Hello,

We build cutting machines for structural steel shops and want to add a gantry that cuts H beams on a table with a fibre laser head. Our customers saw, drill and grind beam ends by hand, and lose a day on each large one. We plan 40 machines a year.

The beams lie web-flat. They are 300 to 1,200 mm deep with flanges up to 350 mm, up to 10 m long, and load the table with up to 60 kN. The machine must cut web and flanges square, and bevel both for welding up to 45° of either hand. Cuts should be within 1 mm over a 10 m beam, though the beams are rarely straight.

Over the beam, the nozzle must travel 12.8 m along, 3.05 m across and 0.9 m vertically, at 1,000, 940 and 670 mm/s. Along the beam it should reach full speed in 0.3 s.

The 12 kW head weighs 8.2 kg. It bolts on with four M6 screws, 110 by 50 mm apart. Its optical axis is 89 mm from the mounting face, and its nozzle tip 258 mm below the lower screws. The fibre must not bend tighter than 200 mm where it moves, or 100 mm where it lies still. Supply is 400 V three-phase.

The bay gives 21 m by 6 m, with 4 m of height. The floor takes a 12 t machine, without the beam. No piece over 7.5 m gets through the door. The machine works two shifts in steel dust and spatter, inside a fenced cell, and needs a category 1 stop to IEC 60204-1.

We are a plate and machine shop. Our long-bed mill covers 2.5 m of a weldment in one set-up, and we have no foundry or moulding tools.

Regards,
Production manager

The designer's answer:

**1. Move the gantry and leave the beam still**

Feeding a 10 m beam through a fixed portal takes 20 m of floor before the portal has any length, and the bay has 21 m. It would also accelerate 6 t of steel. A moving gantry is estimated at 1.9 t. Full speed in 0.3 s is 3.3 m/s², so it needs 1,900 × 3.3 = 6.3 kN. The rails come to 18.45 m.

**2. Rails that stay straight between their feet**

Each rail is a welded S235 box, 320 wide and 350 high, with 12 mm sides and a 20 mm top. Feet stand every 1,100 mm on the long modules. If the whole gantry stood midway on one rail, the two sides alone would sag WL³/48EI = 0.03 mm. The guide runs 115 mm outboard of the centre line, inside the feet at 205 mm, so its load cannot tip the rail.

The door sets the module length. Each side has two modules of 6,600, one of 1,650 and two noses of 1,800. Milling the whole top would need a longer bed, so bright bars of at most 2,200 mm are welded on. Their seats are milled after stress relief, one bar length at a time, and a 4 mm shoulder lines up guide and rack.

**3. Legs that do not nod**

One size 35 guide a side is enough, because two long blocks 860 mm apart take the pitching. With all the mass at beam height, 1.1 m above the blocks, acceleration adds 6.3 × 1.1 / (2 × 0.86) = 4 kN per block to an average static 4.7 kN. The blocks' dynamic rating is about 60 kN, which at a constant 8.7 kN gives 50 × (60/8.7)³ = 16,000 km.

The saddle is a 24 mm plate, and the leg's foot ends 280 mm short of each block's middle. The plate alone would bend about 0.3 mm there, and the beam would swing more. Gussets 10 mm thick therefore run out from the 250 × 200 × 10 column to toes at both ends of each block.

**4. A closed crossbeam**

The carriage hangs in front of the beam and twists it. An open channel is weak in twist, so the 200 × 300 channel is closed by a 10 mm back plate. About 200 kg at mid-span sags it FL³/48EI = 0.09 mm over the 3,810 mm between columns.

The ram is 140 × 8 square tube. At full reach, 22 kg of wrist and head at 0.5 g moves it about 0.04 mm at the tilt axis, before allowing for its holes.

**5. Thrust and speed at the racks**

Belts would stretch over 12.8 m, so all three axes use racks with straight teeth. At 90% efficiency:

| Axis | Drive | Rated / peak thrust | Need |
|---|---|---|---|
| Y | two 18.6 Nm motors, 15:1, pinion radius 48 | 10.5 / 25.3 kN | 6.3 kN plus the rotors |
| X | 8.3 Nm, 10:1, radius 30 | 2.5 / 7.0 kN | 200 kg at 0.5 g: 1.0 kN |
| Z | 3.2 Nm, 35:1, radius 80 | 1.26 / 3.7 kN | 90 kg held: 0.9 kN |

At full speed the Y and X motors turn at about 2,990 rpm. Their rated power and torque correspond to about 1,490 and 1,730 rpm, so their torque at the top must be confirmed. The large Z pinion holds the 150 mm wide reducer 26 mm clear of the ram.

**6. Getting round a flange**

A head with one tilt axis could cut square but not bevel a flange, so a swivel C and a tilt B each turn ±90°. The nozzle sits 315 mm below B. Tilted flat, it points at a flange from outside with the ram standing clear.

With the web on slats at 595 mm, a 350 mm flange spans about 427 to 777 mm above the floor. The nozzle crosses at 875 mm, and B comes down to 427 mm at Z = -703, inside the -800 limit.

Both joints are bought hollow strain-wave gearmotors. About 12 kg at no more than 0.2 m loads B with 24 Nm, of 40 rated.

**7. A fibre that may not bend**

The wrist bores are 29 and 21 mm, and a fibre turning inside the elbow would bend far below 100 mm. Only gas and the head's lead go through both. The fibre leaves the ram through a slot, in a conduit with a free loop.

All three energy chains have a radius of 200 mm, and the fibre lies on the outside of each bend: about 205, 205 and 201 mm. Where it lies still it turns at 110 mm, and at 104 mm at the post's foot.

**8. A table that stays out of the cut**

A flat slat bed would carry the flanges on their lower edges, where the laser has to finish. Here toothed slats carry the web from below, on one fixed and one sliding row of posts. The sliding row travels 1,120 mm to suit the beam, three sliders to a handle bar.

A 10 m beam covers 20 posts, so each carries 3 kN. The sliding post stands 65 mm beside two 35 mm rods that are 60 mm apart in height. Alone, each rod would take 1.5 kN down and 3.25 kN sideways, together 3.6 kN. With welded ends, the worst place would give 3.6 kN × 1,260 × 4/27 = 670 Nm, or 160 MPa. A warped beam on two thirds of the posts would bring that to 240 MPa, past S235's yield. With the post halfway along, FL³/192EI would also push the two rods 2.2 mm sideways in opposite directions, and the post would lean about 4°.

Each sliding post therefore hangs on its frame's 100 × 100 × 5 cross tube by a hook, and the rods mainly guide it. The hook is welded to the post in place, over a 0.1 mm shim, with the slider propped midway in its play: it could then sink 0.25 mm before it rests on its rods, so the tube takes the load first. On two thirds of the posts a hook carries 4.5 kN. At mid-span that gives the tube 4.5 kN × 1,240 / 4 = 1,400 Nm, or 25 MPa, and 0.3 mm of sag. The post stands 22 mm outside the tube's flat top, so 100 Nm tips it. The hook's lip behind the tube and the rods 167 mm lower hold that with 0.6 kN, and the post's 70 × 10 mm section bends at 86 MPa, of 235. With the play at both and the post's own bending, it leans about 1°. Spatter has to be brushed off the tubes before the row is moved.

**9. Dust, light and stopping**

- Bellows cover the X guides and rack. A pump oils the Y blocks and rack, since most of the long rails lies open.
- Shields of steel and mineral board with filter windows flank the legs. The fence remains the laser guard, but an open one would let a level beam out: the cell needs closed walls and interlocked doors, rated for 12 kW to IEC 60825-4.
- A scanner behind the crossbeam measures each beam's warp.
- Y limit switches trip 110 mm before the buffers. Stopping there takes 1²/(2 × 0.11) = 4.5 m/s², or 8.6 kN. The buffers are for creep speed only: full speed is 950 J, and two buffers take 180 J. In case the switches fail, Y needs shock absorbers for full speed, with rotors and motor thrust counted. At 475 J or more each, they are too thick for the buffers' 40 mm gap between rack and guide block; their place and stroke have to be worked out. X needs absorbers too, as its buffers take only 0.55 m/s of its 0.94. Z brings 90 × 0.67²/2 = 20 J plus its rotor and weight, for which its small buffers have yet to be rated.

**Making, at 40 a year**

- Rails, legs, beam and ram: laser-cut plate and sawn sections, welded, stress relieved, then milled and drilled.
- Covers, hoods and troughs: laser-cut and folded sheet.
- Saddles: laser-cut, then ground flat for blocks and leg.
- Carriage and wrist: mainly 6061 aluminium; the pieces with seats are milled or turned.
- Bought: guides, racks, motors, reducers, chains, head, scanner, bellows.

**Assembly and service**

1. Level and splice the rail modules; ream and dowel them once the guide seats line up. Fit the cross ties on shims picked to suit.
2. Fit guides, racks and chain trough. Set up the tables.
3. Fit saddles, legs and Y drives. Set the pinion mesh with the draw screws.
4. Lift on the crossbeam, square it, bolt, ream and dowel.
5. Join ram and carriage plate on the bench, then screw them to the X blocks.
6. Add deck, X and Z drives, electrics, wrist and head.
7. Fit covers and chains, lay the lines through them, then fit the hood.

Hatches reach the Y drives, hood halves come off with the chains in place, and scrap trays draw out sideways.

**Check against the brief**

- Travel 12.8 × 3.05 × 0.9 m: met along and vertically, missed across. The limit switches take 220, 120 and 60 mm of the way between the buffers. Y has 13.02 m there and Z 0.96 m, which leaves 12.80 and 0.90 m for work. Y has its overrun at the front, as the rail guard has only 38 mm to the end plate at the rear; its chain still keeps 200 mm of lower run there. Z has it at the top, as the upright nozzle comes within 15 mm of the floor. For that the guides start 2 mm above the ram's lower end, on seats that are milled on through its foot plate, and the hood's front is notched for the conduit. X has only 3.05 m between its buffers, and 2.93 m for work. Its stops must stand 120 mm farther apart, with the chain checked for the longer run and new bellows laid out: the present pleats would be drawn out to about 49 mm each, of 52 mm when flat. X must gain most of it on the left, with a longer rack, as the ram has only 50 mm to the right leg's cover; the controller must keep the tilted head's fibre off the left one. The model below has none of the changes that these notes still call for, and X travel, flange bevels, cell walls, X and Y shock absorbers and the rating of Z's buffers hold up its release.
- Beam sizes: met for reach and post spacing. With the head tilted flat on either side, a 1,200 mm beam takes about 1,200 + 2 × 315 = 1,830 of the 2,930 mm across. Pushed together, the post rows measure 165 mm over their teeth, and fit between the flanges of a 300 mm beam.
- 60 kN on the table: met, also by a warped beam on two thirds of the posts, with 25 MPa in the cross tubes and 86 MPa in the sliding posts, which lean about 1°.
- Speeds, and 0.3 s to full speed: to be tested; peak thrust suffices, torque at top speed is unconfirmed.
- Square cuts: to be tested. Near the calibration stand the tilted head cannot reach about 1 m of the left flange; the work is shifted, or the stand moves to its second seat.
- Bevels to 45°: missed on flanges. About 30° fits in both hands, but at 45° the wrist's elbow meets the steel in one of them. The head must sit some 70 mm lower on its plate to keep the elbow off, which reaches 324 mm beside the optical axis from only 257 mm behind the nozzle tip. B then holds about 30 of its 40 Nm, and the legs must grow to keep the nozzle clear of floor and flange; how far has to be laid out with the Z stops. Web bevels are to be tested.
- 1 mm over 10 m: to be tested.
- Head of 8.2 kg on its given mount: met, with four M6 screws 110 by 50 mm apart, the axis 89 mm from the face and the tip 258 mm below the lower screws.
- Fibre: met at rest by 4 mm, and in the chains by only about 1 mm at the tightest, so it must be held in its lane. The free loop is estimated at 220 mm and must be tried with the real conduit. Above Z = +60 the controller must limit tilt. Above +110 it must also keep the swivel 15° short of full left, or the fibre bracket meets the Z gear case.
- Bay: met without the control cabinet, laser source and chiller, which stand apart, at 18.45 m long, 5.11 m wide over the connector box and 3.46 m high with the ram raised, of 21 × 6 × 4 m.
- Longest piece: met, 6.6 of 7.5 m.
- Mass: estimated at 10.5 t of 12 t, again without those three, to be weighed.
- Mill limit: met, 2.2 of 2.5 m.
- 400 V supply: met for the Y, X and Z motors; the cabinet has to feed the rest.
- Category 1 stop: buttons and motor brakes are provided; the sequence is to be tested with the cabinet.
- Two shifts in dust: to be tested.
- 40 a year without foundry or moulds: met in process; hours not costed.

design.py (build123d, millimetres) builds the pieces and their assembly, and ends with product, the parts list, where each made piece names the folder of its shop programs. Its other words: bodies: what moves as one, the first standing still; joins: how the copies of a body hold; joints: a tree, each at 0 in the pose drawn; after: joints that move first; holds_by: the pair that keeps a setting, or hand, or load; stops: copies that meet at the end of a range; couples: gears, screws, belts and cables; cables: drawn only; order: each copy with the way it comes from, and how far; show: about six seconds of the product at work; stands: false if it is held, hung or bolted down; mounted: what a wall, door or bench holds; slings: cloth or cord fast to two bodies; carries: the load of its use; yearly: how many are made in a year; spec: the ratings, loads, sizes and flows of such a product; drives: what moves each axis; tools: tool points with their payload; tolerances: datums, sizes and fits that matter, by piece. Part 1 of 5:

FILE: design.py
"""Floor-rail gantry fibre laser cutter for H sections: Y along the rails, X across, Z, swivel C, tilt B and focus."""

import math
from collections import defaultdict
from contextlib import contextmanager
from typing import NamedTuple

from build123d import *


UP, DOWN, RIGHT, LEFT, BACK, FRONT = (0, 0, 1), (0, 0, -1), (1, 0, 0), (-1, 0, 0), (0, 1, 0), (0, -1, 0)
CUT = Mode.SUBTRACT
CAP, BUTTON, FLUSH, HEX, DOWEL = "ISO4762", "ISO7380", "ISO10642", "ISO4017", "ISO2338"
PITCH = {3: 0.5, 4: 0.7, 5: 0.8, 6: 1, 8: 1.25, 10: 1.5, 12: 1.75, 16: 2, 18: 1, 22: 1, 24: 3}  # M18 and M22 are fine
CLEAR = {3: 3.4, 4: 4.5, 5: 5.5, 6: 6.6, 8: 9, 10: 11, 12: 13.5, 16: 17.5}
CAP_HEAD = {3: 5.5, 4: 7, 5: 8.5, 6: 10, 8: 13, 10: 16, 12: 18, 16: 24}
COUNTERBORE = {4: 8, 5: 9.5, 6: 11, 8: 15, 10: 18, 12: 20}
WASHERS = {6: (6.4, 12, 1.6), 10: (10.5, 20, 2), 12: (13, 24, 2.5)}  # ISO 7089: bore, across, thick


class Screws(NamedTuple):
    """Screws whose heads bear at seats, point along way, and clamp a thickness of grip."""

    kind: str
    d: int
    length: int
    grip: float
    way: tuple
    seats: list


class Guide(NamedTuple):
    """A profile rail and its block, HG series."""

    size: int
    width: float
    height: float
    block_width: float
    block_length: float
    overall: float
    holes: tuple  # across, along
    thread: int


class Servo(NamedTuple):
    flange: float
    length: float
    spigot: float
    shaft: float
    circle: float
    screw: int
    plate: float


class Reducer(NamedTuple):
    flange: float
    height: float
    pilot: float
    shaft: float
    reach: float
    circle: float
    ratio: int
    end_screw: tuple  # kind, thread, length
    end_washer: tuple  # across, thick: ISO 7094


class Pinion(NamedTuple):
    module: int
    teeth: int
    width: float

    @property
    def radius(self):
        return self.module * self.teeth / 2


class Bumper(NamedTuple):
    """A striker with a polyurethane buffer at each end."""

    size: tuple  # across, along, high
    buffer: tuple  # across, long
    centre: float
    stud: int
    screws: Screws

    @property
    def reach(self):
        return self.size[1] / 2 + self.buffer[1]


def about(half, centre=0):
    return centre - half, centre + half


def grid(xs, ys, zs):
    rows = [v if isinstance(v, (tuple, list)) else [v] for v in (xs, ys, zs)]
    return [(x, y, z) for x in rows[0] for y in rows[1] for z in rows[2]]


def row(count, pitch, centre=0):
    return [centre + (k - (count - 1) / 2) * pitch for k in range(count)]


def spread(length, pitch, centre=0, end=20):
    """As many places at this pitch as the length holds."""
    return row(int((length - 2 * end) // pitch) + 1, pitch, centre)


def ring(circle, count, z, start=45):
    turns = [math.radians(start + 360 * k / count) for k in range(count)]
    return [(circle / 2 * math.cos(a), circle / 2 * math.sin(a), z) for a in turns]


# ---- Floor rails. Pieces are drawn from the middle of their module, on the floor, +x outboard.
RAIL_X, RAIL_WIDTH, RAIL_LOW, RAIL_TOP = 1850, 320, 150, 500
RAIL_WALL, RAIL_DECK, JOINT_PLATE = 12, 20, 20
RAIL_INSIDE = about(RAIL_WIDTH / 2 - RAIL_WALL)
FOOT_PITCH = 1100
HALF_MODULE, SHORT_MODULE, NOSE = 3 * FOOT_PITCH, 1650, 1800  # long modules are butt welded from two lengths
RAIL_START = -7600
SHORT_Y = RAIL_START + SHORT_MODULE / 2
HALVES_Y = [RAIL_START + SHORT_MODULE + (k + 0.5) * HALF_MODULE for k in range(4)]
RAIL_END = HALVES_Y[-1] + HALF_MODULE / 2
NOSES_Y = (RAIL_START - NOSE / 2, RAIL_END + NOSE / 2)
NOSE_RAKE, NOSE_CHIN, NOSE_CAP, NOSE_PAD = 175, 415, 300, NOSE - 30
SHORT_FEET = about(500)
SOLE_Z, SOLE_HALF, SOLE_WIDTH, FOOT_X = (50, 75), 250, 120, 205
TIES_Y, TIE_Z = (SHORT_Y + SHORT_FEET[0], 7700), 355
TIE_HALF, TIE_FLANGE = RAIL_X - RAIL_WIDTH / 2, 12
TIE_SHIM = 3  # its thickness is picked to suit once the guides are parallel
LUG_Z, LUG_PAD_Y, LUG_PAD_Z = 400, 825, (355, 465)
STAND_Y = -2280
SPARE_STAND_Y = -6450  # a second seat, for work that is cut all along its left flange
EARTH_BOSS, EARTH_Z, EARTH_Y, LUG_REACH, LUG_PALM, LOCK_WASHER = 20, 280, 300, 35, 2, 0.8
PAD_TOP, PAD_STOCK, PAD_LENGTH = RAIL_TOP + 21, 25, 2 * FOOT_PITCH  # the welded module is milled one pad's length at a time
PADS_Y = row(6, PAD_LENGTH, sum(HALVES_Y) / 4)
ANCHOR_Y, ANCHOR_HOLE = 42, 13  # each foot's pad goes over an M12 floor stud
GUIDE_SCREWS, RAM_GUIDE_SCREWS, RACK_SCREWS = 80, 60, 125

# ---- Axes
Y_RANGE, X_RANGE, Z_RANGE, WRIST_RANGE, FOCUS_RANGE = (-6300, 6720), (-1400, 1650), (-800, 160), (-90, 90), (-40, 40)
Y_GUIDE = Guide(35, 34, 29, 70, 138, 55, (50, 72), 8)  # HGH35HA
X_GUIDE = Guide(30, 28, 26, 60, 97, 45, (40, 40), 8)  # HGH30CA
Z_GUIDE = Guide(25, 23, 22, 48, 84, 40, (35, 35), 6)  # HGH25CA
Y_SERVO, X_SERVO, Z_SERVO = Servo(180, 250, 114.3, 35, 200, 12, 18), Servo(130, 160, 110, 22, 145, 8, 12), Servo(80, 190, 70, 19, 90, 5, 8)
Y_REDUCER = Reducer(142, 170, 130, 40, 98, 165, 15, (HEX, 16, 30), (56, 5))
X_REDUCER = Reducer(90, 95, 80, 22, 54, 100, 10, (BUTTON, 8, 16), (28, 3))
Z_REDUCER = Reducer(150, 90, 100, 32, 39, 175, 35, (HEX, 12, 25), (44, 4))
Z_INPUT = 100  # from the Z reducer's output axis to its motor face
Y_PINION, X_PINION, Z_PINION = Pinion(3, 32, 26), Pinion(2, 30, 22), Pinion(2, 80, 22)
RACK_SIZE = {2: 24, 3: 29}
LIGHT = Bumper((28, 80, 35), (25, 20), 21, 8, Screws(CAP, 8, 40, 26, DOWN, grid(0, about(10), 26)))  # for Z
HEAVY = Bumper((30, 90, 50), (32, 40), 37, 10, Screws(CAP, 12, 60, 37, DOWN, grid(0, about(13), 37)))  # for Y and X
STOP_LENGTH, Y_STOP_LENGTH = 80, 120
STOP_REACH = {"Y": HEAVY.reach + Y_STOP_LENGTH / 2, "X": HEAVY.reach + STOP_LENGTH / 2, "Z": LIGHT.reach + STOP_LENGTH / 2}
# From limit switch to buffer. A stop from full speed takes 62, 35 and 18 at peak thrust; on their brakes alone Y takes 63 and X 46.
BRAKING = {"Y": 110, "X": 60, "Z": 30}
SWITCH_AHEAD = {"Y": HEAVY.reach + BRAKING["Y"], "Z": LIGHT.reach + BRAKING["Z"]}

# ---- Table. Pieces are drawn from the middle of a station or of one of its cross frames, on the floor.
TABLE_X, STATIONS_Y, STATION_LENGTH = -280, (-2135, 3425), 5400
TABLE_SIDE, TABLE_TUBE, TABLE_LEG, TABLE_TOP, TABLE_SOLE, TABLE_PAD = 670, 100, 80, 330, (55, 80), (160, 12)
LEG_FACE = TABLE_SIDE - TABLE_LEG / 2
FRAME_PITCH = 1060
FRAMES_Y = row(6, FRAME_PITCH)
RODS_Z, ROD_D, SLIDER_LENGTH, SLIDER_FRONT = (125, 185), 35, 92, -30
BAR_D, BAR_Z = 20, sum(RODS_Z) / 2
FIXED_POST_X, MOVING_POST_X, SLIDER_BACK, POST_PLATE, POST_TOP = -595, 455, 60, 10, 570
SLAT, SLAT_Z, SLAT_GAUGE, SLAT_NOTCH, SLAT_TOOTH, POST_HALF = 8, (500, 595), 40, 10, 50, 35
WIDTH_RANGE = (FIXED_POST_X + (SLAT_GAUGE + SLAT) / 2 + POST_HALF - MOVING_POST_X, LEG_FACE - SLIDER_LENGTH / 2 - MOVING_POST_X)
RUNNER, RUNNER_Z = 40, (60, 90)
HOOK, HOOK_PLAY = (20, 30, 12, 35), (1, 0.1)  # its thickness and height, its lip's thickness and drop; play behind the cross tube and above it
SCRAP_X, SCRAP_HALF, SCRAP_DEPTH, SCRAP_GUIDE = (-612, 568), 420, 44, 3
SECTION_X, SECTION_Y, SECTION_SIZE, SECTION_PLATES = -285, 835, (1330, 430, 10000), (14, 20)

# ---- Legs. Pieces are drawn from the rail's centre line, the leg's middle and the saddle's top, +x outboard.
LEG_Y, SADDLE = -230, 24
SADDLE_TOP = PAD_TOP + Y_GUIDE.overall + SADDLE
Y_GUIDE_X, Y_RACK_X, Y_STOP_X = 115, 14, 62  # the rack's is its pitch line
Y_RACK_HOLE, Y_RACK_BACK = Y_RACK_X + 16, Y_RACK_X - Y_PINION.module + RACK_SIZE[3]
Y_BLOCKS, Y_STRIKER = about(430), 375
Y_DRIVE = (Y_RACK_X - Y_PINION.radius, -330)
MOTOR_PLATE, MOTOR_PLATE_HALF, MESH_SLOT, DRAW_BAR_X = 20, 85, 20, (89, 114)
COLUMN_X, COLUMN_SIZE, COLUMN_Z, LEG_TOP = 55, (250, 200), (20, 895), 915
LEG_PLATE_Y, HEAD_PLATE_X, HEAD_PLATE_FRONT = 150, (-515, 230), -130  # the ram's stops pass in front of the head plate
GUSSET, GUSSET_TOP, GUSSET_LAND, GUSSET_SNIPE = 10, 300, 30, 12
TOE_SIZE, TOES_Y = (60, 30), [y for middle in Y_BLOCKS for y in about(70, middle)]  # a toe at each end of a guide block
FACING = 5  # milled off leg foot, gusset toes, leg head and beam pad after welding
KNEE_TIP, KNEE_FOOT, KNEE_WIDTH = -450, 500, 140
LEG_WAY, LEG_WAY_Z, CABLE_HOLE, HEAD_WAY = (COLUMN_X, 30), 470, 50, 70
LEG_BOX_Z, LEG_BOX_LUGS = 690, 280
LEG_HATCH, LEG_HATCH_AT, HATCH_LAP, CLINCH_HOLE = (260, 380), (-290, 240), 19, 6.4
OILER_AT, OIL_PORTS, OIL_HOLES, OIL_DRIP = (300, 0), row(4, 14), grid(Y_GUIDE_X, about(330), 0), (Y_RACK_X, -190)
OIL_RUN = COLUMN_Z[0] / 2  # under the gussets
COVER_X, COVER_Y, COVER_CHAMFER, SHEET = (-130, 410), 590, (90, 110), 2
COVER_PLAN = [(COVER_X[0], -0.5), (COVER_X[0], COVER_CHAMFER[1] - COVER_Y), (COVER_X[0] + COVER_CHAMFER[0], -COVER_Y),
              (COVER_X[1] - COVER_CHAMFER[0], -COVER_Y), (COVER_X[1], COVER_CHAMFER[1] - COVER_Y), (COVER_X[1], -0.5)]
SHIELD_X, SHIELD_LOW, SILL_TOP, PANEL, SKIN = 230, -15, 134, 25, 1
PANEL_HEIGHT = LEG_TOP - SHIELD_LOW
WINDOW_Y, PANE, PANE_LAP = (505, 815), 5, 8
STANDOFF_D, STANDOFF_LENGTH, STANDOFFS_Y = 7.1, PANEL - SHEET - SKIN, (190, WINDOW_Y[0] - 30, WINDOW_Y[1] + 30)
PANELS = {"Long": (1700, about(310), 370), "Short": (795, [0], 370), "Wide": (415, [0], 320), "Narrow": (335, [0], 270)}  # length, windows' places and width
SILLS_X = {"Narrow": COVER_X[0], "Wide": -30}  # the left sill is set back to pass the tilted head's fibre
GUARD_LENGTH, GUARD_TOP = 1100, 16.5
SHOE_X, SHOE_Z = Y_GUIDE_X - SHIELD_X + PANEL + PANELS["Narrow"][0] / 2, 50 - GUARD_LENGTH
SHIELD_ARM_X, SHIELD_ARM_Z, ARM_FOOT_Y, ARM_FOOT_HALF = (160, 200), (12, SILL_TOP - SHEET), 440, 140

# ---- Crossbeam. Pieces are drawn from its centre; those at its ends from the bulkhead's inner face, +x outboard.
BEAM_Y, BEAM_Z, BEAM_HALF, BEAM_SIZE, BEAM_WALL = -180, 1690, 2080, (200, 300), 10
BEAM_FACE, BEAM_TOP = -BEAM_SIZE[0] / 2, BEAM_SIZE[1] / 2
RIBS_X = row(5, 750)
BEAM_WAY_X, BEAM_RUN, BACK_HALF, BEAM_HATCH, BEAM_HATCHES_X, BEAM_HATCH_Z = 560, 10, 1700, (120, 200), (1125, 1890), 25
POST_HATCH, POST_HATCH_Z = (66, 130), -110
SCANNER_AT = Plane((TABLE_X, -BEAM_FACE, 0), x_dir=LEFT, z_dir=BACK).location
X_GUIDES_Z, X_GUIDE_LENGTH, X_PAD, SHOULDER = about(100), 3680, 12, 4
X_RACK_Y, X_RACK_LENGTH, X_RACK_Z = -53, 3400, BEAM_TOP + 10
X_RACK_HOLE, X_RACK_BACK = X_RACK_Y - 13, X_RACK_Y + X_PINION.module - RACK_SIZE[2]
X_PAD_LENGTH, X_RACK_PAD_LENGTH = X_GUIDE_LENGTH / 2, X_RACK_LENGTH / 2  # the welded beam is milled one half at a time
BELLOWS_Y, BELLOWS_Z, PLEATS, PLEAT_DEPTH, BELLOWS_FRAME = (-170, 110), (-165, 230), 70, 26, 6
END_Y, BULKHEAD, CAP_LENGTH, CAP_HALF = -25, 10, 95, 145
POST_X, POST_WIDTH, POST_WALL, POST_LOW, ARM_Z = (210, 370), 120, 4, -1500, (-170, -10)
POST_MIDDLE = sum(POST_X) / 2
STOP_BUTTON_Z = -400

# ---- Carriage. Pieces are drawn from the beam's centre line, at the ram's middle.
CARRIAGE_X, PLATE_X, PLATE_Z, PLATE, SIDE = -50, (-263, 153), (-170, 460), 30, 10
PLATE_BACK = BEAM_FACE - X_PAD - X_GUIDE.overall
PLATE_FRONT = PLATE_BACK - PLATE
X_BLOCKS, X_STRIKER, X_SWITCH = (-214, 104), -55, (-240, 80)
DECK_Z, DECK_BACK = (195, 215), 205
X_DRIVE = (-180, X_RACK_Y + X_PINION.radius)
X_PLATE, X_PLATE_DEPTH, X_SLOT, MESH_TRAVEL, JACK_Y, JACK_HEIGHT = (110, 170), 8, 7, 1.5, (93, 113), 25
Z_GUIDES_X, Z_BLOCKS, Z_STRIKER = about(42), (-80, 400), 330
CASE_X, CASE_FRONT, CASE_Z, CASE_WALL = (-273, -100), -280, (-170, 170), 12
CHEEK_X = 123
Z_RACK_X = -91
Z_DRIVE = (Z_RACK_X - Z_PINION.radius, CASE_FRONT, 35)
MOTOR_LEAD_WAY = ((Z_DRIVE[0], PLATE_BACK, 295), 80)
HOOD_X, HOOD_Y, HOOD_Z, HOOD_STEP = (PLATE_X[0] - SIDE - SHEET, PLATE_X[1] + SIDE + SHEET), (-388, 383), (175, 475), 235
HOOD_SPLIT, STAND_PLATE_X, ROOF_WAY, VENTS_Z = -120, (-97, 73), (110, 80, 20), 420
DECK_EARTH_AT = (45, -70)
BOARD_AT, BOARD_SIZE, BOARD_HOLES, BOARD, BOARD_Z = (30, 110), (110, 80), (100, 70), 1.6, 11
BOARD_BOX, BOX_WALL, GLAND_Z, GLAND_LENGTH = (150, 130, 70), 3, 54, 18
BOARD_PLUGS = {"supply": (-45, -22), "valve": (45, -22), "X limit": (-9, -22), "Z limit": (9, -22), "head": (-27, 22), "signals": (27, 22)}
VALVE_AT, ROOF_RUN, BOX_RUN, FIBRE_TURN_X, FIBRE_RISE = (100, -95), 400, 140, 143, 450
FIBRE_BEND, FIBRE_FLEX = 110, 200  # the fibre's radius where it lies still, and where it moves

# ---- Energy chains: centre lines from the fixed end to the moving one
TONGUE, TONGUE_LENGTH = 5, 40
Y_CHAIN_X, Y_CHAIN_SIZE = BEAM_HALF + POST_MIDDLE, (110, 50)  # beside the far rail
Y_CHAIN, Y_CHAIN_RADII = [(1300, 28), (4850, 28), (4850, 428), (4550, 428), (3300, 79), (900, 79), (300, 157), (-80, 157)], [FIBRE_FLEX] * 2 + [600] * 4
TROUGH_LENGTH, TROUGH_WIDTH, TROUGH_HEIGHT, TROUGH_WALL, CHAIN_PAD, CLEAT = 2950, 115, 95, 3, 6, 40
GLIDE_TOP = Y_CHAIN[0][1] + Y_CHAIN_SIZE[1] / 2
TROUGHS_Y = row(5, TROUGH_LENGTH, 1000)
FEED_GLIDE_END = Y_CHAIN[0][0] - TONGUE_LENGTH - 5 - TROUGHS_Y[2]
FEED_WINDOW_Z, PLUG_WAY = (16, 48), 50
X_CHAIN_Y, X_CHAIN_SIZE = 295, (150, 60)
X_CHAIN, X_CHAIN_RADII = [(250, -68), (-870, -68), (-870, 332), (30, 332)], [FIBRE_FLEX] * 2
TRAY_X, TRAY_LOW, TRAY_ARMS = (-1650, 430), X_CHAIN[0][1] - X_CHAIN_SIZE[1] / 2 - 3, row(3, 950, -550)
Z_CHAIN_SIZE, Z_CHAIN_PITCH, Z_CHAIN_TOP = (80, 36), 60, 1675
Z_CHAIN_AHEAD, Z_LANES_OUT = 35, 2  # the moving end ahead of the ram's middle, and the lines outside the chain's centre line

# ---- Ram and swivel. Pieces are drawn from the middle of the ram's foot.
RAM, RAM_WALL, RAM_LENGTH, RAM_FOOT, RAM_SEAT = 140, 8, 1560, 12, (26, 1)  # the seats of guides and rack are milled in one set-up after welding
RAM_FACING = 3  # milled off the ram's foot and the rack's pad after welding
RAM_Y, RAM_Z = PLATE_FRONT - Z_GUIDE.overall - RAM / 2 + RAM_SEAT[1], -290
RAM_HOLE, RAM_HOLES_Z, RAM_SLOT = 45, [1425 - 132.5 * k for k in range(8)] + [123], (287, 115)
Z_GUIDE_LENGTH, Z_GUIDE_MIDDLE = 1540, 772
Z_RACK_Y, Z_RACK_LENGTH, Z_RACK_MIDDLE, Z_RACK_HOLE = 33, 1450, 825, -78
Z_RACK_BACK = Z_RACK_X - Z_PINION.module + RACK_SIZE[2]
Z_CHAIN_RADII = [FIBRE_FLEX] * 2
Z_CHAIN_FRONT = RAM_Y - Z_CHAIN_AHEAD
Z_CHAIN_BACK = Z_CHAIN_FRONT + sum(Z_CHAIN_RADII)
Z_CHAIN = [(Z_CHAIN_BACK, 590), (Z_CHAIN_BACK, Z_CHAIN_TOP), (Z_CHAIN_FRONT, Z_CHAIN_TOP), (Z_CHAIN_FRONT, RAM_Z + RAM_HOLES_Z[0] + TONGUE_LENGTH / 2)]
ROOF_WAY_Y = Z_CHAIN_BACK + 26
STAND_PLATE_BACK = ROOF_WAY_Y + ROOF_WAY[1] / 2 + 20
MOUNT, C_CASE, C_PILOT, C_BORE, OUTPUT_D, OUTPUT_DISC = 15, 110, 86, 29, 80, 23
COLUMN_D, COLUMN_BORE, COLUMN_WAY, SWIVEL_Z = 115, 95, 90, (-203, -18)
PILOT_DEPTH, PILOT_PLAY, SPIGOT_PLAY = 3, 0.04, 0.1
SPIGOT, OUTPUT_PILOT = (COLUMN_BORE - SPIGOT_PLAY) / 2, (OUTPUT_D + SPIGOT_PLAY) / 2  # the pilots leave room for the dowels' places
TILT_Z = -270
CONDUIT, CONDUIT_FLANGE, CONDUIT_WALL = 28.5, 6, 4  # slit corrugated conduit NW 23, and its fittings' flange and wall
SLEEVE, SLEEVE_END = 31.5, -480  # a polyurethane bend relief over the conduit where it leaves the ram
CONDUIT_CORNER = -RAM / 2 - CONDUIT_FLANGE - FIBRE_BEND * math.tan(math.radians(22.5))
LOOP_FRONT, LOOP_TOP, LOOP_RADIUS = -1050, 535, 220  # the conduit's loop takes up both wrist axes

# ---- Tilt and head. Pieces are drawn from where the wrist's axes cross, +z forward along B and +y up.
ELBOW, B_CASE, B_BORE, B_FLANGE, B_FACE = 58, 90, 21, 12, 112
ELBOW_TOP, ELBOW_SPIGOT, ELBOW_WAY = SWIVEL_Z[0] - TILT_Z, 22, (-22, 36)
HUB_D, HUB_BORE, HUB_SPIGOT, HUB_WAY, HUB_WAY_Z = 96, 44, 50, 34, B_FACE + 26
HEAD_BACK, HEAD_PLATE = 174, 15
OPTICAL_Z, NOZZLE_Y, NOSE_Y, SOCKET_Y = HEAD_BACK + 89, -315, -230, 147  # 89 from the back face, 462 long
BRACKET_TOP, BRACKET = 272, 3
PREAMP_AT, CLAMP_AT = (-22, 225), (-22, 165)
SOCKET_D, BAYONET_DROP, BAYONET_TURN = 44, 12, 30
QBH = [(16, -50, 0), (40, 0, 5), (34, 5, 60), (14, 60, 78)]  # nose, collar, water jacket and tail of a QBH plug
NIPPLES, NIPPLE_LENGTH, CONDUIT_GRIP = grid(about(7.5), 9.5, QBH[2][2]), 14, 16
PLUG_TAIL, CLAMP_FOOT, CLAMP_BORE = SOCKET_Y + QBH[-1][2], BRACKET_TOP - BRACKET - CONDUIT_GRIP, 24.5
HOSE_TURN = 75  # degrees of the clamp's bend after which the water hoses leave the fibre
SENSOR_SOCKET, PREAMP_SOCKET = (-34, NOSE_Y + 9, OPTICAL_Z), (-14, 0, 48)  # the mouths of the two SMA sockets

# ---- Screw patterns, each in the frame of the pieces that it joins. Screws without a lock nut or washer, and dowels, go in with threadlocker.
SPLICE = Screws(HEX, 16, 60, 2 * JOINT_PLATE, FRONT, grid(about(80), JOINT_PLATE, (240, 400)))
NOSE_SPLICE = SPLICE._replace(length=40, grip=JOINT_PLATE)
SPLICE_DOWELS = Screws(DOWEL, 12, 40, JOINT_PLATE, FRONT, grid(about(80), JOINT_PLATE, 320))  # reamed through both plates once the guide seats are in line
TIE_SCREWS = Screws(CAP, 12, 30, TIE_FLANGE + TIE_SHIM, RIGHT, grid(-TIE_FLANGE - TIE_SHIM, about(85), about(65, TIE_Z)))
LUG_SCREWS = Screws(CAP, 12, 30, 15, LEFT, grid(15, about(80), about(65, LUG_Z)))
STAND_SCREWS = Screws(CAP, 8, 25, 8, LEFT, grid(28, about(25), (425, 465)))
SLIDER_SCREW = Screws(HEX, 12, 50, 5, FRONT, [(MOVING_POST_X, ROD_D / 2 + 50, RODS_Z[0])])
BAR_SCREW = Screws(CAP, 8, 40, 4, RIGHT, [(MOVING_POST_X - BAR_D / 2 - 40, 35, BAR_Z)])
Y_BLOCK_SCREWS = Screws(CAP, 8, 35, SADDLE, DOWN, [p for y in Y_BLOCKS for p in grid(about(Y_GUIDE.holes[0] / 2, Y_GUIDE_X), about(Y_GUIDE.holes[1] / 2, y), 0)])
LEG_SCREWS = Screws(CAP, 16, 45, COLUMN_Z[0], DOWN, grid(about(115, COLUMN_X), about(125), COLUMN_Z[0]))
TOE_SCREWS = Screws(CAP, 8, 35, COLUMN_Z[0], DOWN, grid(about(19), 0, COLUMN_Z[0]))
MESH_SCREWS = Screws(CAP, 12, 45, MOTOR_PLATE, DOWN, grid(about(60), about(105), 0))
DRAW_BAR_SCREWS = Screws(CAP, 10, 40, MOTOR_PLATE, DOWN, grid(sum(DRAW_BAR_X) / 2, about(45), 0))
DRAW_SCREWS = Screws(CAP, 10, 45, DRAW_BAR_X[1] - MOTOR_PLATE_HALF, LEFT, grid(DRAW_BAR_X[1], about(82), -MOTOR_PLATE / 2))
X_PLATE_SCREWS = Screws(CAP, 6, 20, X_PLATE_DEPTH, DOWN, grid(about(38), about(73), 0))
JACK_BLOCK_SCREWS = Screws(CAP, 8, 40, JACK_HEIGHT, DOWN, grid(about(20), sum(JACK_Y) / 2, JACK_HEIGHT))
JACK_SCREW = Screws(CAP, 8, 80, X_REDUCER.flange / 2 + 80 - JACK_Y[1], FRONT, [(0, X_REDUCER.flange / 2 + 80, 14)])
Y_REDUCER_SCREWS = Screws(CAP, 10, 25, 9, UP, ring(Y_REDUCER.circle, 4, -9))
X_REDUCER_SCREWS = Screws(CAP, 6, 20, X_PLATE_DEPTH, UP, ring(X_REDUCER.circle, 4, -X_PLATE_DEPTH))
Z_REDUCER_SCREWS = Screws(CAP, 8, 90, 79, DOWN, ring(Z_REDUCER.circle, 4, 79))
LEG_BOX_SCREWS = Screws(CAP, 5, 12, 3, DOWN, grid(0, about(LEG_BOX_LUGS / 2), 3))
SCANNER_SCREWS = Screws(CAP, 5, 12, 3, DOWN, grid(0, about(90), 3))
VALVE_SCREWS = Screws(CAP, 5, 12, 3, DOWN, grid(0, about(40), 3))
BEAM_SCREWS = Screws(CAP, 12, 40, LEG_TOP - COLUMN_Z[1], UP, grid((-400, -150, 60), 125, COLUMN_Z[1]) + grid((-490, 205), -65, COLUMN_Z[1]) + [(205, 125, COLUMN_Z[1])])
BEAM_DOWELS = Screws(DOWEL, 10, 40, BEAM_SCREWS.grip, UP, grid((-490, 205), 40, COLUMN_Z[1]))  # reamed through both plates once the beam is square
SHELL_SCREWS = [Screws(BUTTON, 8, 16, SHEET, way, grid(x, (-100, -390), -SADDLE / 2)) for x, way in zip(COVER_X, (RIGHT, LEFT))]
LID_SCREWS = Screws(BUTTON, 5, 8, SHEET, DOWN, grid((COVER_X[0] + 15, COVER_X[1] - 15), -250, LEG_TOP) + grid((20, 260), 15 - COVER_Y, LEG_TOP))
ARM_SCREWS = Screws(CAP, 10, 35, SADDLE, UP, grid(214, about(110), -SADDLE))  # from below, so that a cover comes off with its shield
EARTH_SCREW = Screws(CAP, 8, 16, LUG_PALM + LOCK_WASHER, DOWN, [(0, 0, EARTH_BOSS + LUG_PALM + LOCK_WASHER)])
GUARD_SCREWS = Screws(BUTTON, 6, 12, 2 * SHEET, UP, grid(about(80), 60, -SHEET))
SHOE_SCREWS = Screws(BUTTON, 6, 16, SHEET, FRONT, grid(SHOE_X, GUARD_TOP, about(18, SHOE_Z)))
BUTTON_BOX_SCREWS = Screws(CAP, 4, 8, 3, DOWN, grid(0, about(42), 3))
STAND_PLATE_SCREWS = Screws(FLUSH, 8, 30, HOOD_Z[1] - PLATE_Z[1], DOWN, grid((-75, 50), PLATE_BACK - PLATE / 2, HOOD_Z[1]))
X_GUIDE_SCREWS = Screws(CAP, 8, 25, 17, DOWN, grid(0, spread(X_GUIDE_LENGTH, GUIDE_SCREWS), 17))
X_RACK_PAD_SCREWS = Screws(CAP, 6, 25, 17, DOWN, grid(spread(X_RACK_PAD_LENGTH, RACK_SCREWS), X_RACK_HOLE, X_RACK_Z + 17))
X_RACK_SCREWS = X_RACK_PAD_SCREWS._replace(seats=[(x + middle, y, z) for middle in about(X_RACK_PAD_LENGTH / 2) for x, y, z in X_RACK_PAD_SCREWS.seats])
X_BLOCK_SCREWS = Screws(CAP, 8, 30, 21, BACK, [p for x in X_BLOCKS for z in X_GUIDES_Z for p in grid(about(X_GUIDE.holes[1] / 2, x), PLATE_BACK - 21, about(X_GUIDE.holes[0] / 2, z))])
Z_BLOCK_SCREWS = Screws(CAP, 6, 30, 22, FRONT, [p for x in Z_GUIDES_X for z in Z_BLOCKS for p in grid(about(Z_GUIDE.holes[0] / 2, x), PLATE_FRONT + 22, about(Z_GUIDE.holes[1] / 2, z))])
Z_GUIDE_SCREWS = Screws(CAP, 6, 20, 13, DOWN, grid(0, spread(Z_GUIDE_LENGTH, RAM_GUIDE_SCREWS), 13))
Z_RACK_SCREWS = Screws(CAP, 6, 25, 17, FRONT, grid(Z_RACK_HOLE, Z_RACK_Y + 17, spread(Z_RACK_LENGTH, RACK_SCREWS, Z_RACK_MIDDLE)))
DECK_SCREWS = Screws(CAP, 8, 40, 21, BACK, grid((-240, -120, 110), PLATE_BACK - 21, sum(DECK_Z) / 2))
FINGER_GUARD_SCREWS = Screws(BUTTON, 5, 12, SHEET, UP, grid(about(68, X_DRIVE[0]), 42, DECK_Z[0] - SHEET))
SIDE_PLATE_SCREWS = [Screws(FLUSH, 6, 20, SIDE, way, grid(x, PLATE_BACK - PLATE / 2, (-40, 260, 420))) for x, way in ((PLATE_X[0] - SIDE, RIGHT), (PLATE_X[1] + SIDE, LEFT))]
SIDE_DECK_SCREWS = [s._replace(seats=grid(s.seats[0][0], (-90, 140), sum(DECK_Z) / 2)) for s in SIDE_PLATE_SCREWS]
CASE_SCREWS = Screws(CAP, 10, 100, 80, BACK, grid((-240, -125), PLATE_FRONT - 80, about(153)))
CHEEK_SCREWS = Screws(CAP, 6, 16, 3, BACK, grid(CHEEK_X, PLATE_FRONT - 3, about(150)))
BELLOWS_HOLES = [(-130, 220), (70, 220)]
BELLOWS_INNER_SCREWS = [Screws(CAP, 5, 16, SIDE, way, [(x, *p) for p in BELLOWS_HOLES]) for x, way in zip(PLATE_X, (LEFT, RIGHT))]
BELLOWS_OUTER_SCREWS = Screws(CAP, 5, 16, BULKHEAD, LEFT, [(BULKHEAD, y - END_Y, z) for y, z in BELLOWS_HOLES + [(-156, 100)]])
POST_SCREWS = Screws(CAP, 10, 20, 10, LEFT, grid(BULKHEAD + 10, about(78), (-125, 10)))
CAP_SCREWS = Screws(BUTTON, 5, 10, SHEET, DOWN, grid(BULKHEAD / 2, about(50), BELLOWS_Z[1]))
HOOD_SCREWS = [Screws(BUTTON, 5, 10, SHEET, way, grid(x, about(20, HOOD_SPLIT), 420) + [(x, HOOD_SPLIT - 20, 290), (x, 150, 270)]) for x, way in zip(HOOD_X, (RIGHT, LEFT))]
BOARD_SCREWS = Screws(CAP, 3, 8, BOARD, DOWN, grid(about(BOARD_HOLES[0] / 2), about(BOARD_HOLES[1] / 2), BOARD))
BOX_SCREWS = Screws(CAP, 5, 12, BOX_WALL, DOWN, grid(about(BOARD_BOX[0] / 2 + 9), 0, BOX_WALL))
BOX_LID_SCREWS = Screws(CAP, 4, 10, BOX_WALL, DOWN, grid(about(BOARD_BOX[0] / 2 - 7), about(BOARD_BOX[1] / 2 - 7), BOARD_BOX[2] + BOX_WALL))
Y_CHAIN_SCREWS = [Screws(BUTTON, 5, 10, TONGUE, DOWN, grid(about(40), Y_CHAIN[0][0] - TONGUE_LENGTH / 2, Y_CHAIN[0][1] - Y_CHAIN_SIZE[1] / 2 + CHAIN_PAD + TONGUE)),
                  Screws(CAP, 5, 12, TONGUE, UP, grid(about(40), Y_CHAIN[-1][0] - TONGUE_LENGTH / 2, Y_CHAIN[-1][1] + Y_CHAIN_SIZE[1] / 2 - TONGUE))]
X_CHAIN_SCREWS = [Screws(BUTTON, 5, 16, TONGUE + sheet, way, grid(x + TONGUE_LENGTH / 2, about(60, X_CHAIN_Y), z + way[2] * (X_CHAIN_SIZE[1] / 2 - TONGUE)))
                  for (x, z), way, sheet in ((X_CHAIN[0], DOWN, 3), (X_CHAIN[-1], UP, 4))]
Z_CHAIN_SCREWS = [Screws(BUTTON, 5, length, grip, way, grid(about(12), y + way[1] * (Z_CHAIN_SIZE[1] / 2 - TONGUE), z - TONGUE_LENGTH / 2))
                  for (y, z), way, length, grip in ((Z_CHAIN[0], FRONT, 16, TONGUE + 3), (Z_CHAIN[-1], BACK, 10, TONGUE))]
MOUNT_SCREWS = Screws(CAP, 8, 16, 6, UP, grid(about(52), about(52), -6))
C_CASE_SCREWS = Screws(CAP, 5, 16, 8, UP, ring(100, 6, -8, 0))
C_OUTPUT_SCREWS = Screws(CAP, 6, 30, 20, UP, ring(60, 4, SWIVEL_Z[1] - OUTPUT_DISC, 0))
COLUMN_SCREWS = [[Screws(FLUSH, 6, 20, (COLUMN_D - COLUMN_BORE) / 2, (-x, -y, 0), [(x, y, z)]) for x, y, z in ring(COLUMN_D, 4, height)] for height in (SWIVEL_Z[0] + 11, SWIVEL_Z[1] - 12)]
B_CASE_SCREWS = Screws(CAP, 5, 20, B_FLANGE, DOWN, ring(104, 6, ELBOW + B_FLANGE, 0))
ELBOW_CAP_SCREWS = Screws(BUTTON, 5, 10, 3, UP, ring(104, 4, -ELBOW - 3))
HUB_SCREWS = Screws(CAP, 6, 65, 55, DOWN, ring(66, 4, B_FACE + 55))
SWIVEL_DOWEL = Screws(DOWEL, 8, 26, C_OUTPUT_SCREWS.grip, UP, ring(60, 1, SWIVEL_Z[1] - OUTPUT_DISC, 22.5))
HUB_DOWEL = Screws(DOWEL, 8, 60, 54, DOWN, ring(66, 1, B_FACE + 54, 180))
HEAD_SCREWS = Screws(CAP, 6, 25, 12, DOWN, grid(about(55), (NOZZLE_Y + 258, NOZZLE_Y + 308), HEAD_BACK + 12))
BRACKET_SCREWS = Screws(BUTTON, 5, 12, BRACKET, DOWN, grid(about(32), 56, HEAD_BACK + BRACKET))
PREAMP_SCREWS = Screws(CAP, 3, 8, BRACKET, UP, grid(about(18), about(18), -BRACKET))
FITTING_SCREWS = Screws(BUTTON, 5, 10, BRACKET, UP, grid(about(12), 0, -BRACKET))
CONDUIT_ELBOW_SCREWS = Screws(BUTTON, 5, 12, CONDUIT_FLANGE, BACK, grid(about(31), -RAM / 2 - CONDUIT_FLANGE, RAM_SLOT[0]))
CONDUIT_CLAMP_SCREWS = Screws(BUTTON, 5, 12, BRACKET, FRONT, grid(about(28), BRACKET_TOP, OPTICAL_Z))


# ---- Features, for use inside BuildPart
def block(x, y, z, mode=Mode.ADD):
    """A box between three pairs of coordinates."""
    with Locations((min(x), min(y), min(z))):
        Box(*(abs(b - a) for a, b in (x, y, z)), align=(Align.MIN,) * 3, mode=mode)


def rods(starts, way, d, length, mode=Mode.ADD):
    with Locations(*(Plane(p, z_dir=way).location for p in starts)):
        Cylinder(d / 2, length, align=(Align.CENTER, Align.CENTER, Align.MIN), mode=mode)


def holes(mouths, way, d, depth):
    rods(mouths, way, d, depth, CUT)


def prism(axis, sketch, span, mode=Mode.ADD):
    """Extrudes along "x", "y" or "z" a sketch that is drawn in the other two coordinates."""
    low, high = sorted(span)
    plane, way = {"x": (Plane.YZ.offset(low), RIGHT), "y": (Plane.XZ.offset(-low), BACK), "z": (Plane.XY.offset(low), UP)}[axis]
    extrude(sketch.moved(plane.location), high - low, dir=way, mode=mode)


def outline(points):
    return Face(Wire.make_polygon([(*p, 0) for p in points]))


def oblong(u, v, radius=0):
    """A rectangle between two pairs of coordinates."""
    with BuildSketch() as sketch:
        with Locations((sum(u) / 2, sum(v) / 2)):
            Rectangle(abs(u[1] - u[0]), abs(v[1] - v[0]))
        if radius:
            fillet(sketch.vertices(), radius)
    return sketch.sketch


def slots(centres, length, width, angle=0):
    with BuildSketch() as sketch:
        with Locations(*centres):
            SlotOverall(length, width, rotation=angle)
    return sketch.sketch


def tube(axis, u, v, wall, span):
    """Rectangular hollow section with its rolled corners."""
    prism(axis, oblong(u, v, 1.5 * wall), span)
    prism(axis, oblong((u[0] + wall, u[1] - wall), (v[0] + wall, v[1] - wall), wall / 2), span, CUT)


def turned(profile, mode=Mode.ADD, at=Location()):
    """Revolves (radius, z) corners about the z axis of at."""
    revolve(outline(profile).moved(at * Plane.XZ.location), Axis.Z.located(at), mode=mode)


def stepped(steps, play=0):
    """The profile of a shaft of (diameter, from, to) steps; with play, of the room that it runs in."""
    corners = [(0, steps[0][1] - play)]
    for k, (d, low, high) in enumerate(steps):
        below, above = steps[k - 1][0] if k else 0, steps[k + 1][0] if k + 1 < len(steps) else 0
        corners += [(d / 2 + play, low - math.copysign(play, d - below)), (d / 2 + play, high + math.copysign(play, d - above))]
    return corners + [(0, steps[-1][2] + play)]


def beside(path, radii, shift):
    """The lines and arcs that run shift to the left of a path with rounded corners."""
    points = [Vector(*p) for p in path]
    ways = [(b - a).normalized() for a, b in zip(points, points[1:])]
    lefts = [Vector(-w.Y, w.X) * shift for w in ways]
    here, edges = points[0] + lefts[0], []
    for k, radius in enumerate(radii):
        setback = radius * math.tan(math.radians(ways[k].get_angle(ways[k + 1])) / 2)
        start, end = points[k + 1] - ways[k] * setback + lefts[k], points[k + 1] + ways[k + 1] * setback + lefts[k + 1]
        if (start - here).length > 1e-6:
            edges.append(Edge.make_line(here, start))
        edges.append(Edge.make_tangent_arc(start, ways[k], end))
        here = end
    return edges + [Edge.make_line(here, points[-1] + lefts[-1])]


def band(path, radii, sides):
    one, other = (beside(path, radii, shift) for shift in sides)
    return Face(Wire([*one, *other, Edge.make_line(one[0] @ 0, other[0] @ 0), Edge.make_line(one[-1] @ 1, other[-1] @ 1)]))


def folded(axis, path, thickness, span, radius=None):
    """Sheet that lies to the left of a path, bent at each corner; the inside radius is one thickness unless given."""
    turns = [(b[0] - a[0]) * (c[1] - b[1]) - (b[1] - a[1]) * (c[0] - b[0]) for a, b, c in zip(path, path[1:], path[2:])]
    prism(axis, band(path, [(radius or thickness) + thickness * (turn > 0) for turn in turns], (0, thickness)), span)


def shifted(screws, x=0, y=0, z=0):
    return screws._replace(seats=[(p[0] + x, p[1] + y, p[2] + z) for p in screws.seats])


def along(screws, depth):
    """The points at this depth below the screws' heads."""
    return [Vector(p) + Vector(screws.way).normalized() * depth for p in screws.seats]


def clearance(screws, sunk=0):
    """Clearance holes through the grip, with their countersinks, or counterbores of depth sunk."""
    holes(screws.seats, screws.way, CLEAR[screws.d], screws.grip + 0.5 * bool(sunk or screws.kind == FLUSH))
    if sunk:
        holes(along(screws, -sunk), screws.way, COUNTERBORE[screws.d], sunk)
    if screws.kind == FLUSH:
        for seat in screws.seats:
            turned([(0, 0), (1.12 * screws.d, 0), (0, 1.12 * screws.d)], CUT, Plane(seat, z_dir=screws.way).location)


def thread_depth(screws):
    return math.ceil(screws.length - screws.grip + 2 * PITCH[screws.d])


def tapped(screws, through=0):
    """Tapped holes beyond the grip: through a wall of that thickness, or blind, with the tap drill three pitches deeper."""
    holes(along(screws, screws.grip), screws.way, screws.d, through or thread_depth(screws))
    if not through:
        holes(along(screws, screws.grip), screws.way, round(screws.d - PITCH[screws.d], 1), thread_depth(screws) + math.ceil(3 * PITCH[screws.d]))


def reamed(dowels, span):
    """Dowel holes over a span of depths, counted from the dowels' outer ends."""
    holes(along(dowels, span[0]), dowels.way, dowels.d, span[1] - span[0])


def hatch_screws(opening):
    """For a hand hole in a wall that lies below z = 0."""
    return Screws(BUTTON, 5, 10, SHEET, DOWN, grid(about(opening[0] / 2 + 11), about(opening[1] / 2 - 10), SHEET))


def hand_hole(opening):
    return oblong(about(opening[0] / 2), about(opening[1] / 2), 20)


def hatch(opening):
    with BuildPart() as part:
        prism("z", oblong(about(opening[0] / 2 + HATCH_LAP), about(opening[1] / 2 + HATCH_LAP), 8), (0, SHEET))
        clearance(hatch_screws(opening))
    return part.part


def key(shaft, span, mode=Mode.ADD, at=Location()):
    """A DIN 6885 key on the +x side of a shaft along z, or its keyway."""
    width, proud = {19: (6, 2.5), 22: (6, 2.5), 32: (10, 3), 35: (10, 3), 40: (12, 3)}[shaft]
    with Locations(at):
        block((0, shaft / 2 + proud + 0.3 * (mode == CUT)), about(width / 2), span, mode)


# ---- Floor rails
def rail_wall(length, ends):
    """A side plate with a hand hole and an inspection hole at each of the named ends."""
    block(about(RAIL_WALL / 2), about(length / 2), (RAIL_LOW, RAIL_TOP))
    for end, inset in ends:
        prism("x", oblong(about(75, end * (length / 2 - 125)), (195, 455), 10), about(RAIL_WALL), CUT)
        prism("x", oblong(about(40, end * (length / 2 - inset)), (200, 295), 6), about(RAIL_WALL), CUT)


def make_long_side():
    with BuildPart() as part:
        rail_wall(HALF_MODULE, [(-1, 830)])
    return part.part


def make_short_outer_side():
    with BuildPart() as part:
        rail_wall(SHORT_MODULE, [(-1, 500), (1, 500)])
        for y in SHORT_FEET:
            tapped(shifted(LUG_SCREWS, RAIL_WALL / 2, y), RAIL_WALL)
    return part.part


def make_short_inner_side():
    with BuildPart() as part:
        rail_wall(SHORT_MODULE, [(-1, 500), (1, 500)])
        tapped(shifted(TIE_SCREWS, -RAIL_WALL / 2, TIES_Y[0] - SHORT_Y), RAIL_WALL)
        holes([(RAIL_WALL / 2, y + SPARE_STAND_Y - SHORT_Y, z) for _, y, z in STAND_SCREWS.seats], LEFT, STAND_SCREWS.d, RAIL_WALL)
    return part.part


def nose_wall():
    tip = -NOSE / 2
    prism("x", outline([(-tip, RAIL_LOW), (-tip, RAIL_TOP), (tip, RAIL_TOP), (tip, NOSE_CHIN), (tip + NOSE_RAKE, RAIL_LOW)]), about(RAIL_WALL / 2))
    prism("x", oblong(about(60, -50), (185, 300), 6), about(RAIL_WALL), CUT)


def make_nose_side():
    with BuildPart() as part:
        nose_wall()
    return part.part


def make_nose_tie_side():
    with BuildPart() as part:
        nose_wall()
        tapped(shifted(TIE_SCREWS, -RAIL_WALL / 2, NOSES_Y[1] - TIES_Y[1]), RAIL_WALL)
    return part.part


def rail_strip(y, z):
    with BuildPart() as part:
        block(RAIL_INSIDE, y, z)
    return part.part


def make_long_top():
    return rail_strip(about(HALF_MODULE / 2), (RAIL_TOP - RAIL_DECK, RAIL_TOP))


def make_short_top():
    return rail_strip(about(SHORT_MODULE / 2), (RAIL_TOP - RAIL_DECK, RAIL_TOP))


def make_nose_top():
    return rail_strip(about(NOSE / 2), (RAIL_TOP - RAIL_DECK, RAIL_TOP))


def make_long_bottom():
    return rail_strip(about(HALF_MODULE / 2), (RAIL_LOW, RAIL_LOW + RAIL_WALL))


def make_short_bottom():
    return rail_strip(about(SHORT_MODULE / 2), (RAIL_LOW, RAIL_LOW + RAIL_WALL))


def make_nose_bottom():
    return rail_strip((NOSE_CAP - NOSE / 2, NOSE / 2), (RAIL_LOW, RAIL_LOW + RAIL_WALL))


def make_nose_cap():
    with BuildPart() as part:
        folded("x", [(0, RAIL_TOP - RAIL_DECK), (0, NOSE_CHIN), (NOSE_RAKE, RAIL_LOW), (NOSE_CAP, RAIL_LOW)], 8, RAIL_INSIDE, 12)
    return part.part


def make_end_plate():
    with BuildPart() as part:
        block(about(RAIL_WIDTH / 2), (0, RAIL_WALL), (RAIL_TOP, RAIL_TOP + 100))
        holes(grid(row(4, 85), 0, RAIL_TOP + 75), BACK, 13, RAIL_WALL)
    return part.part


def diaphragm(y):
    block(RAIL_INSIDE, y, (RAIL_LOW + RAIL_WALL, RAIL_TOP - RAIL_DECK))
    holes([(0, min(y), 320)], BACK, 100, JOINT_PLATE)


def make_rail_diaphragm():
    with BuildPart() as part:
        diaphragm(about(RAIL_WALL / 2))
    return part.part


def make_joint_plate():
    with BuildPart() as part:
        diaphragm((0, JOINT_PLATE))
        clearance(SPLICE)
        reamed(SPLICE_DOWELS, (0, JOINT_PLATE))
    return part.part


def make_nose_joint_plate():
    with BuildPart() as part:
        diaphragm((-JOINT_PLATE, 0))
        tapped(NOSE_SPLICE, JOINT_PLATE)
        reamed(SPLICE_DOWELS, (JOINT_PLATE, 2 * JOINT_PLATE))
    return part.part

def seat_bar(across, shoulder, length, pitch):
    """A guide or rack lies on the milled seat, and against the shoulder that is left on its outboard side."""
    with BuildPart() as part:
        block(across, about(length / 2), (RAIL_TOP, RAIL_TOP + PAD_STOCK))
        block((across[0], shoulder), about(length / 2), (PAD_TOP, RAIL_TOP + PAD_STOCK), CUT)
        holes(grid(0, spread(length, pitch), PAD_TOP), DOWN, 8, PAD_TOP - RAIL_TOP)
    return part.part


def guide_pad(length):
    return seat_bar(about(25), Y_GUIDE.width / 2, length, GUIDE_SCREWS)


def rack_pad(length):
    return seat_bar((-12, 16), Y_RACK_BACK - Y_RACK_HOLE, length, RACK_SCREWS)


def make_long_guide_pad():
    return guide_pad(PAD_LENGTH)


def make_short_guide_pad():
    return guide_pad(SHORT_MODULE)


def make_nose_guide_pad():
    return guide_pad(NOSE_PAD)


def make_long_rack_pad():
    return rack_pad(PAD_LENGTH)


def make_short_rack_pad():
    return rack_pad(SHORT_MODULE)


def make_nose_strip():
    """The pierced bright strip that carries on the rack's line over the nose."""
    with BuildPart() as part:
        tube("y", about(40), (RAIL_TOP, RAIL_TOP + 50), 4, about(NOSE / 2 - 15))
        holes(grid(about(18), row(14, 125), RAIL_TOP + 50), DOWN, 25, 4)
    return part.part


def stop_block(width, height, length=STOP_LENGTH):
    with BuildPart() as part:
        block(about(width / 2), about(length / 2), (0, height))
    return part.part


def make_y_stop():
    return stop_block(32, 70, Y_STOP_LENGTH)


def make_x_stop():
    return stop_block(32, 40)


def make_low_stop():
    return stop_block(28, 32)


def make_foot_gusset():
    half = [(SOLE_HALF, SOLE_Z[0]), (SOLE_HALF, 175), (RAIL_WIDTH / 2 + 20, 240), (RAIL_WIDTH / 2, 240), (RAIL_WIDTH / 2, RAIL_LOW)]
    with BuildPart() as part:
        prism("y", outline(half + [(-x, z) for x, z in half[::-1]]), about(RAIL_WALL / 2))
    return part.part


def make_foot_sole():
    with BuildPart() as part:
        block(about(SOLE_HALF), about(SOLE_WIDTH / 2), SOLE_Z)
        holes(grid(about(FOOT_X), 0, SOLE_Z[0]), UP, 24, SOLE_Z[1] - SOLE_Z[0])
    return part.part


def levelling_foot(height):
    """A swivel pad on an M24 stud, with its lock nut run up to this height."""
    with BuildPart() as part:
        turned([(0, 0), (60, 0), (60, 12), (54, 18), (22, 26), (12, 26), (12, height + 48), (10, height + 50), (0, height + 50)])
        with BuildSketch(Plane.XY.offset(height)):
            RegularPolygon(18, 6, major_radius=False)
        extrude(amount=-18)
        holes([(0, ANCHOR_Y, 0)], UP, ANCHOR_HOLE, 18)
        holes([(0, ANCHOR_Y, 18)], UP, 22, 8)
    return part.part


def make_rail_foot():
    return levelling_foot(SOLE_Z[0])


def make_table_foot():
    return levelling_foot(TABLE_SOLE[0])


def make_tie_tube():
    with BuildPart() as part:
        tube("x", about(60), about(75, TIE_Z), 6, about(TIE_HALF - TIE_SCREWS.grip))
    return part.part


def tie_plate(span):
    prism("x", oblong(about(110), about(90, TIE_Z), 10), span)
    clearance(TIE_SCREWS)


def make_tie_flange():
    with BuildPart() as part:
        tie_plate((-TIE_SCREWS.grip, -TIE_SHIM))
        holes([(0, 0, TIE_Z)], LEFT, 30, TIE_SCREWS.grip)  # vent
    return part.part


def make_tie_shim():
    with BuildPart() as part:
        tie_plate((-TIE_SHIM, 0))
    return part.part


def make_lug_plate():
    with BuildPart() as part:
        prism("x", oblong(about(105), about(90, LUG_Z), 12), (0, LUG_SCREWS.grip))
        clearance(LUG_SCREWS)
    return part.part


def make_lug_eye():
    with BuildPart() as part:
        with BuildSketch(Plane.XZ):
            with BuildLine():
                Polyline((85, 52), (0, 80), (0, -80), (85, -52))
                TangentArc((85, -52), (85, 52), tangent=(85, 28))
            make_face()
            with Locations((68, 0)):
                Circle(28, mode=CUT)
        extrude(amount=10, both=True)
    return part.part


def make_lug_pad():
    """Takes lifting eyes while a long module is set down."""
    with BuildPart() as part:
        block((-20, 0), about(100), LUG_PAD_Z)
        holes(grid(0, about(80), (LUG_PAD_Z[0] + 20, LUG_PAD_Z[1] - 20)), LEFT, LUG_SCREWS.d, 20)
    return part.part


def make_stand_pad():
    with BuildPart() as part:
        block((0, 20), about(50), (395, 495))
        tapped(STAND_SCREWS, 20)
    return part.part


def make_stand_foot():
    with BuildPart() as part:
        prism("x", oblong(about(50), (395, 550), 8), (20, 28))
        clearance(STAND_SCREWS)
    return part.part


def make_stand_arm():
    with BuildPart() as part:
        tube("x", about(40), (490, 530), 3, (28, 170))
    return part.part


def make_stand_box():
    """An open chute for what falls when the nozzle is cleaned."""
    with BuildPart() as part:
        tube("z", (170, 260), about(125), 3, (300, 720))
        prism("y", outline([(170, 720), (260, 720), (260, 720 - 90 * math.tan(math.radians(20)))]), about(125), CUT)
    return part.part


def make_calibration_plate():
    """The height sensor is calibrated on its bare top, which is earthed through the stand."""
    with BuildPart() as part:
        folded("y", [(220, 800), (110, 800), (110, 530)], 4, about(100))
    return part.part


def trough(window):
    half = TROUGH_WIDTH / 2 + TROUGH_WALL
    with BuildPart() as part:
        folded("y", [(-half, TROUGH_HEIGHT), (-half, 0), (half, 0), (half, TROUGH_HEIGHT)], TROUGH_WALL, about(TROUGH_LENGTH / 2))
        if window:
            prism("x", oblong(about(140), FEED_WINDOW_Z, 10), about(2 * half), CUT)
            sill, end = FEED_WINDOW_Z[0], FEED_GLIDE_END + PLUG_WAY
            prism("x", oblong((0, end), FEED_WINDOW_Z, 10), (0, half), CUT)
            prism("x", oblong((FEED_GLIDE_END, end), (sill, sill + PLUG_WAY), 10), (0, half), CUT)
    return part.part


def make_trough():
    return trough(False)


def make_feed_trough():
    """The outer window is a keyhole: the fibre's plug goes in beyond the glide plate, and the fibre slides back under it."""
    return trough(True)


def make_trough_cleat():
    """Takes a floor anchor, against the chain's pull."""
    with BuildPart() as part:
        block(about(CLEAT / 2), about(CLEAT / 2), (0, 15))
        holes([(0, 0, 0)], UP, CLEAR[10], 15)
    return part.part


def glide_plate(end):
    """Carries the chain's upper run beyond the end of its lower run, and roofs the lines that feed it."""
    with BuildPart() as part:
        block(about(TROUGH_WIDTH / 2), (-TROUGH_LENGTH / 2, end), (GLIDE_TOP - TROUGH_WALL, GLIDE_TOP))
    return part.part


def make_glide_plate():
    return glide_plate(TROUGH_LENGTH / 2)


def make_feed_glide_plate():
    return glide_plate(FEED_GLIDE_END)


def make_chain_pad():
    with BuildPart() as part:
        block(about(50), about(15, Y_CHAIN_SCREWS[0].seats[0][1]), (TROUGH_WALL, TROUGH_WALL + CHAIN_PAD))
        tapped(Y_CHAIN_SCREWS[0], CHAIN_PAD)
    return part.part


def make_connector_box():
    with BuildPart() as part:
        prism("z", oblong((0, 160), about(150), 10), (0, 130))
        prism("z", oblong((-3, 163), about(153), 13), (130, 145))
        block((50, 110), about(185), (0, 4))
        holes(grid(80, about(170), 0), UP, CLEAR[8], 4)
    return part.part


def make_earth_boss():
    with BuildPart() as part:
        rods([(0, 0, 0)], UP, 25, EARTH_BOSS)
        tapped(EARTH_SCREW, EARTH_BOSS)
    return part.part


def make_cable_lug():
    with BuildPart() as part:
        prism("z", slots([(6, 0)], 28, 16), (EARTH_BOSS, EARTH_BOSS + LUG_PALM))
        rods([(LUG_REACH, 0, EARTH_BOSS + 5)], LEFT, 9, 20)
        clearance(EARTH_SCREW)
    return part.part


# ---- Table
def make_table_side():
    with BuildPart() as part:
        tube("y", about(TABLE_TUBE / 2), (TABLE_TOP - TABLE_TUBE, TABLE_TOP), 5, about(STATION_LENGTH / 2 - 4))
    return part.part


def make_table_end_cap():
    with BuildPart() as part:
        prism("y", oblong(about(TABLE_TUBE / 2), (TABLE_TOP - TABLE_TUBE, TABLE_TOP), 7.5), about(2))
    return part.part


def make_table_pad():
    with BuildPart() as part:
        block(about(TABLE_TUBE / 2), about(TABLE_PAD[0] / 2), (TABLE_TOP, TABLE_TOP + TABLE_PAD[1]))
    return part.part


def make_table_cross_tube():
    with BuildPart() as part:
        tube("x", about(TABLE_TUBE / 2), (TABLE_TOP - TABLE_TUBE, TABLE_TOP), 5, about(TABLE_SIDE - TABLE_TUBE / 2))
    return part.part


def make_table_leg():
    with BuildPart() as part:
        tube("z", about(TABLE_LEG / 2), about(TABLE_LEG / 2), 8, (TABLE_SOLE[1], TABLE_TOP - TABLE_TUBE))
    return part.part


def make_table_sole():
    with BuildPart() as part:
        block(about(TABLE_LEG / 2), about(TABLE_LEG / 2), TABLE_SOLE)
        holes([(0, 0, TABLE_SOLE[0])], UP, 24, TABLE_SOLE[1] - TABLE_SOLE[0])
    return part.part


def make_tray_runner():
    with BuildPart() as part:
        tube("y", about(RUNNER / 2), RUNNER_Z, 3, about(FRAMES_Y[-1] + TABLE_LEG / 2))
    return part.part


def make_table_end_bar():
    with BuildPart() as part:
        tube("x", about(RUNNER / 2), RUNNER_Z, 3, about(LEG_FACE - RUNNER))
    return part.part
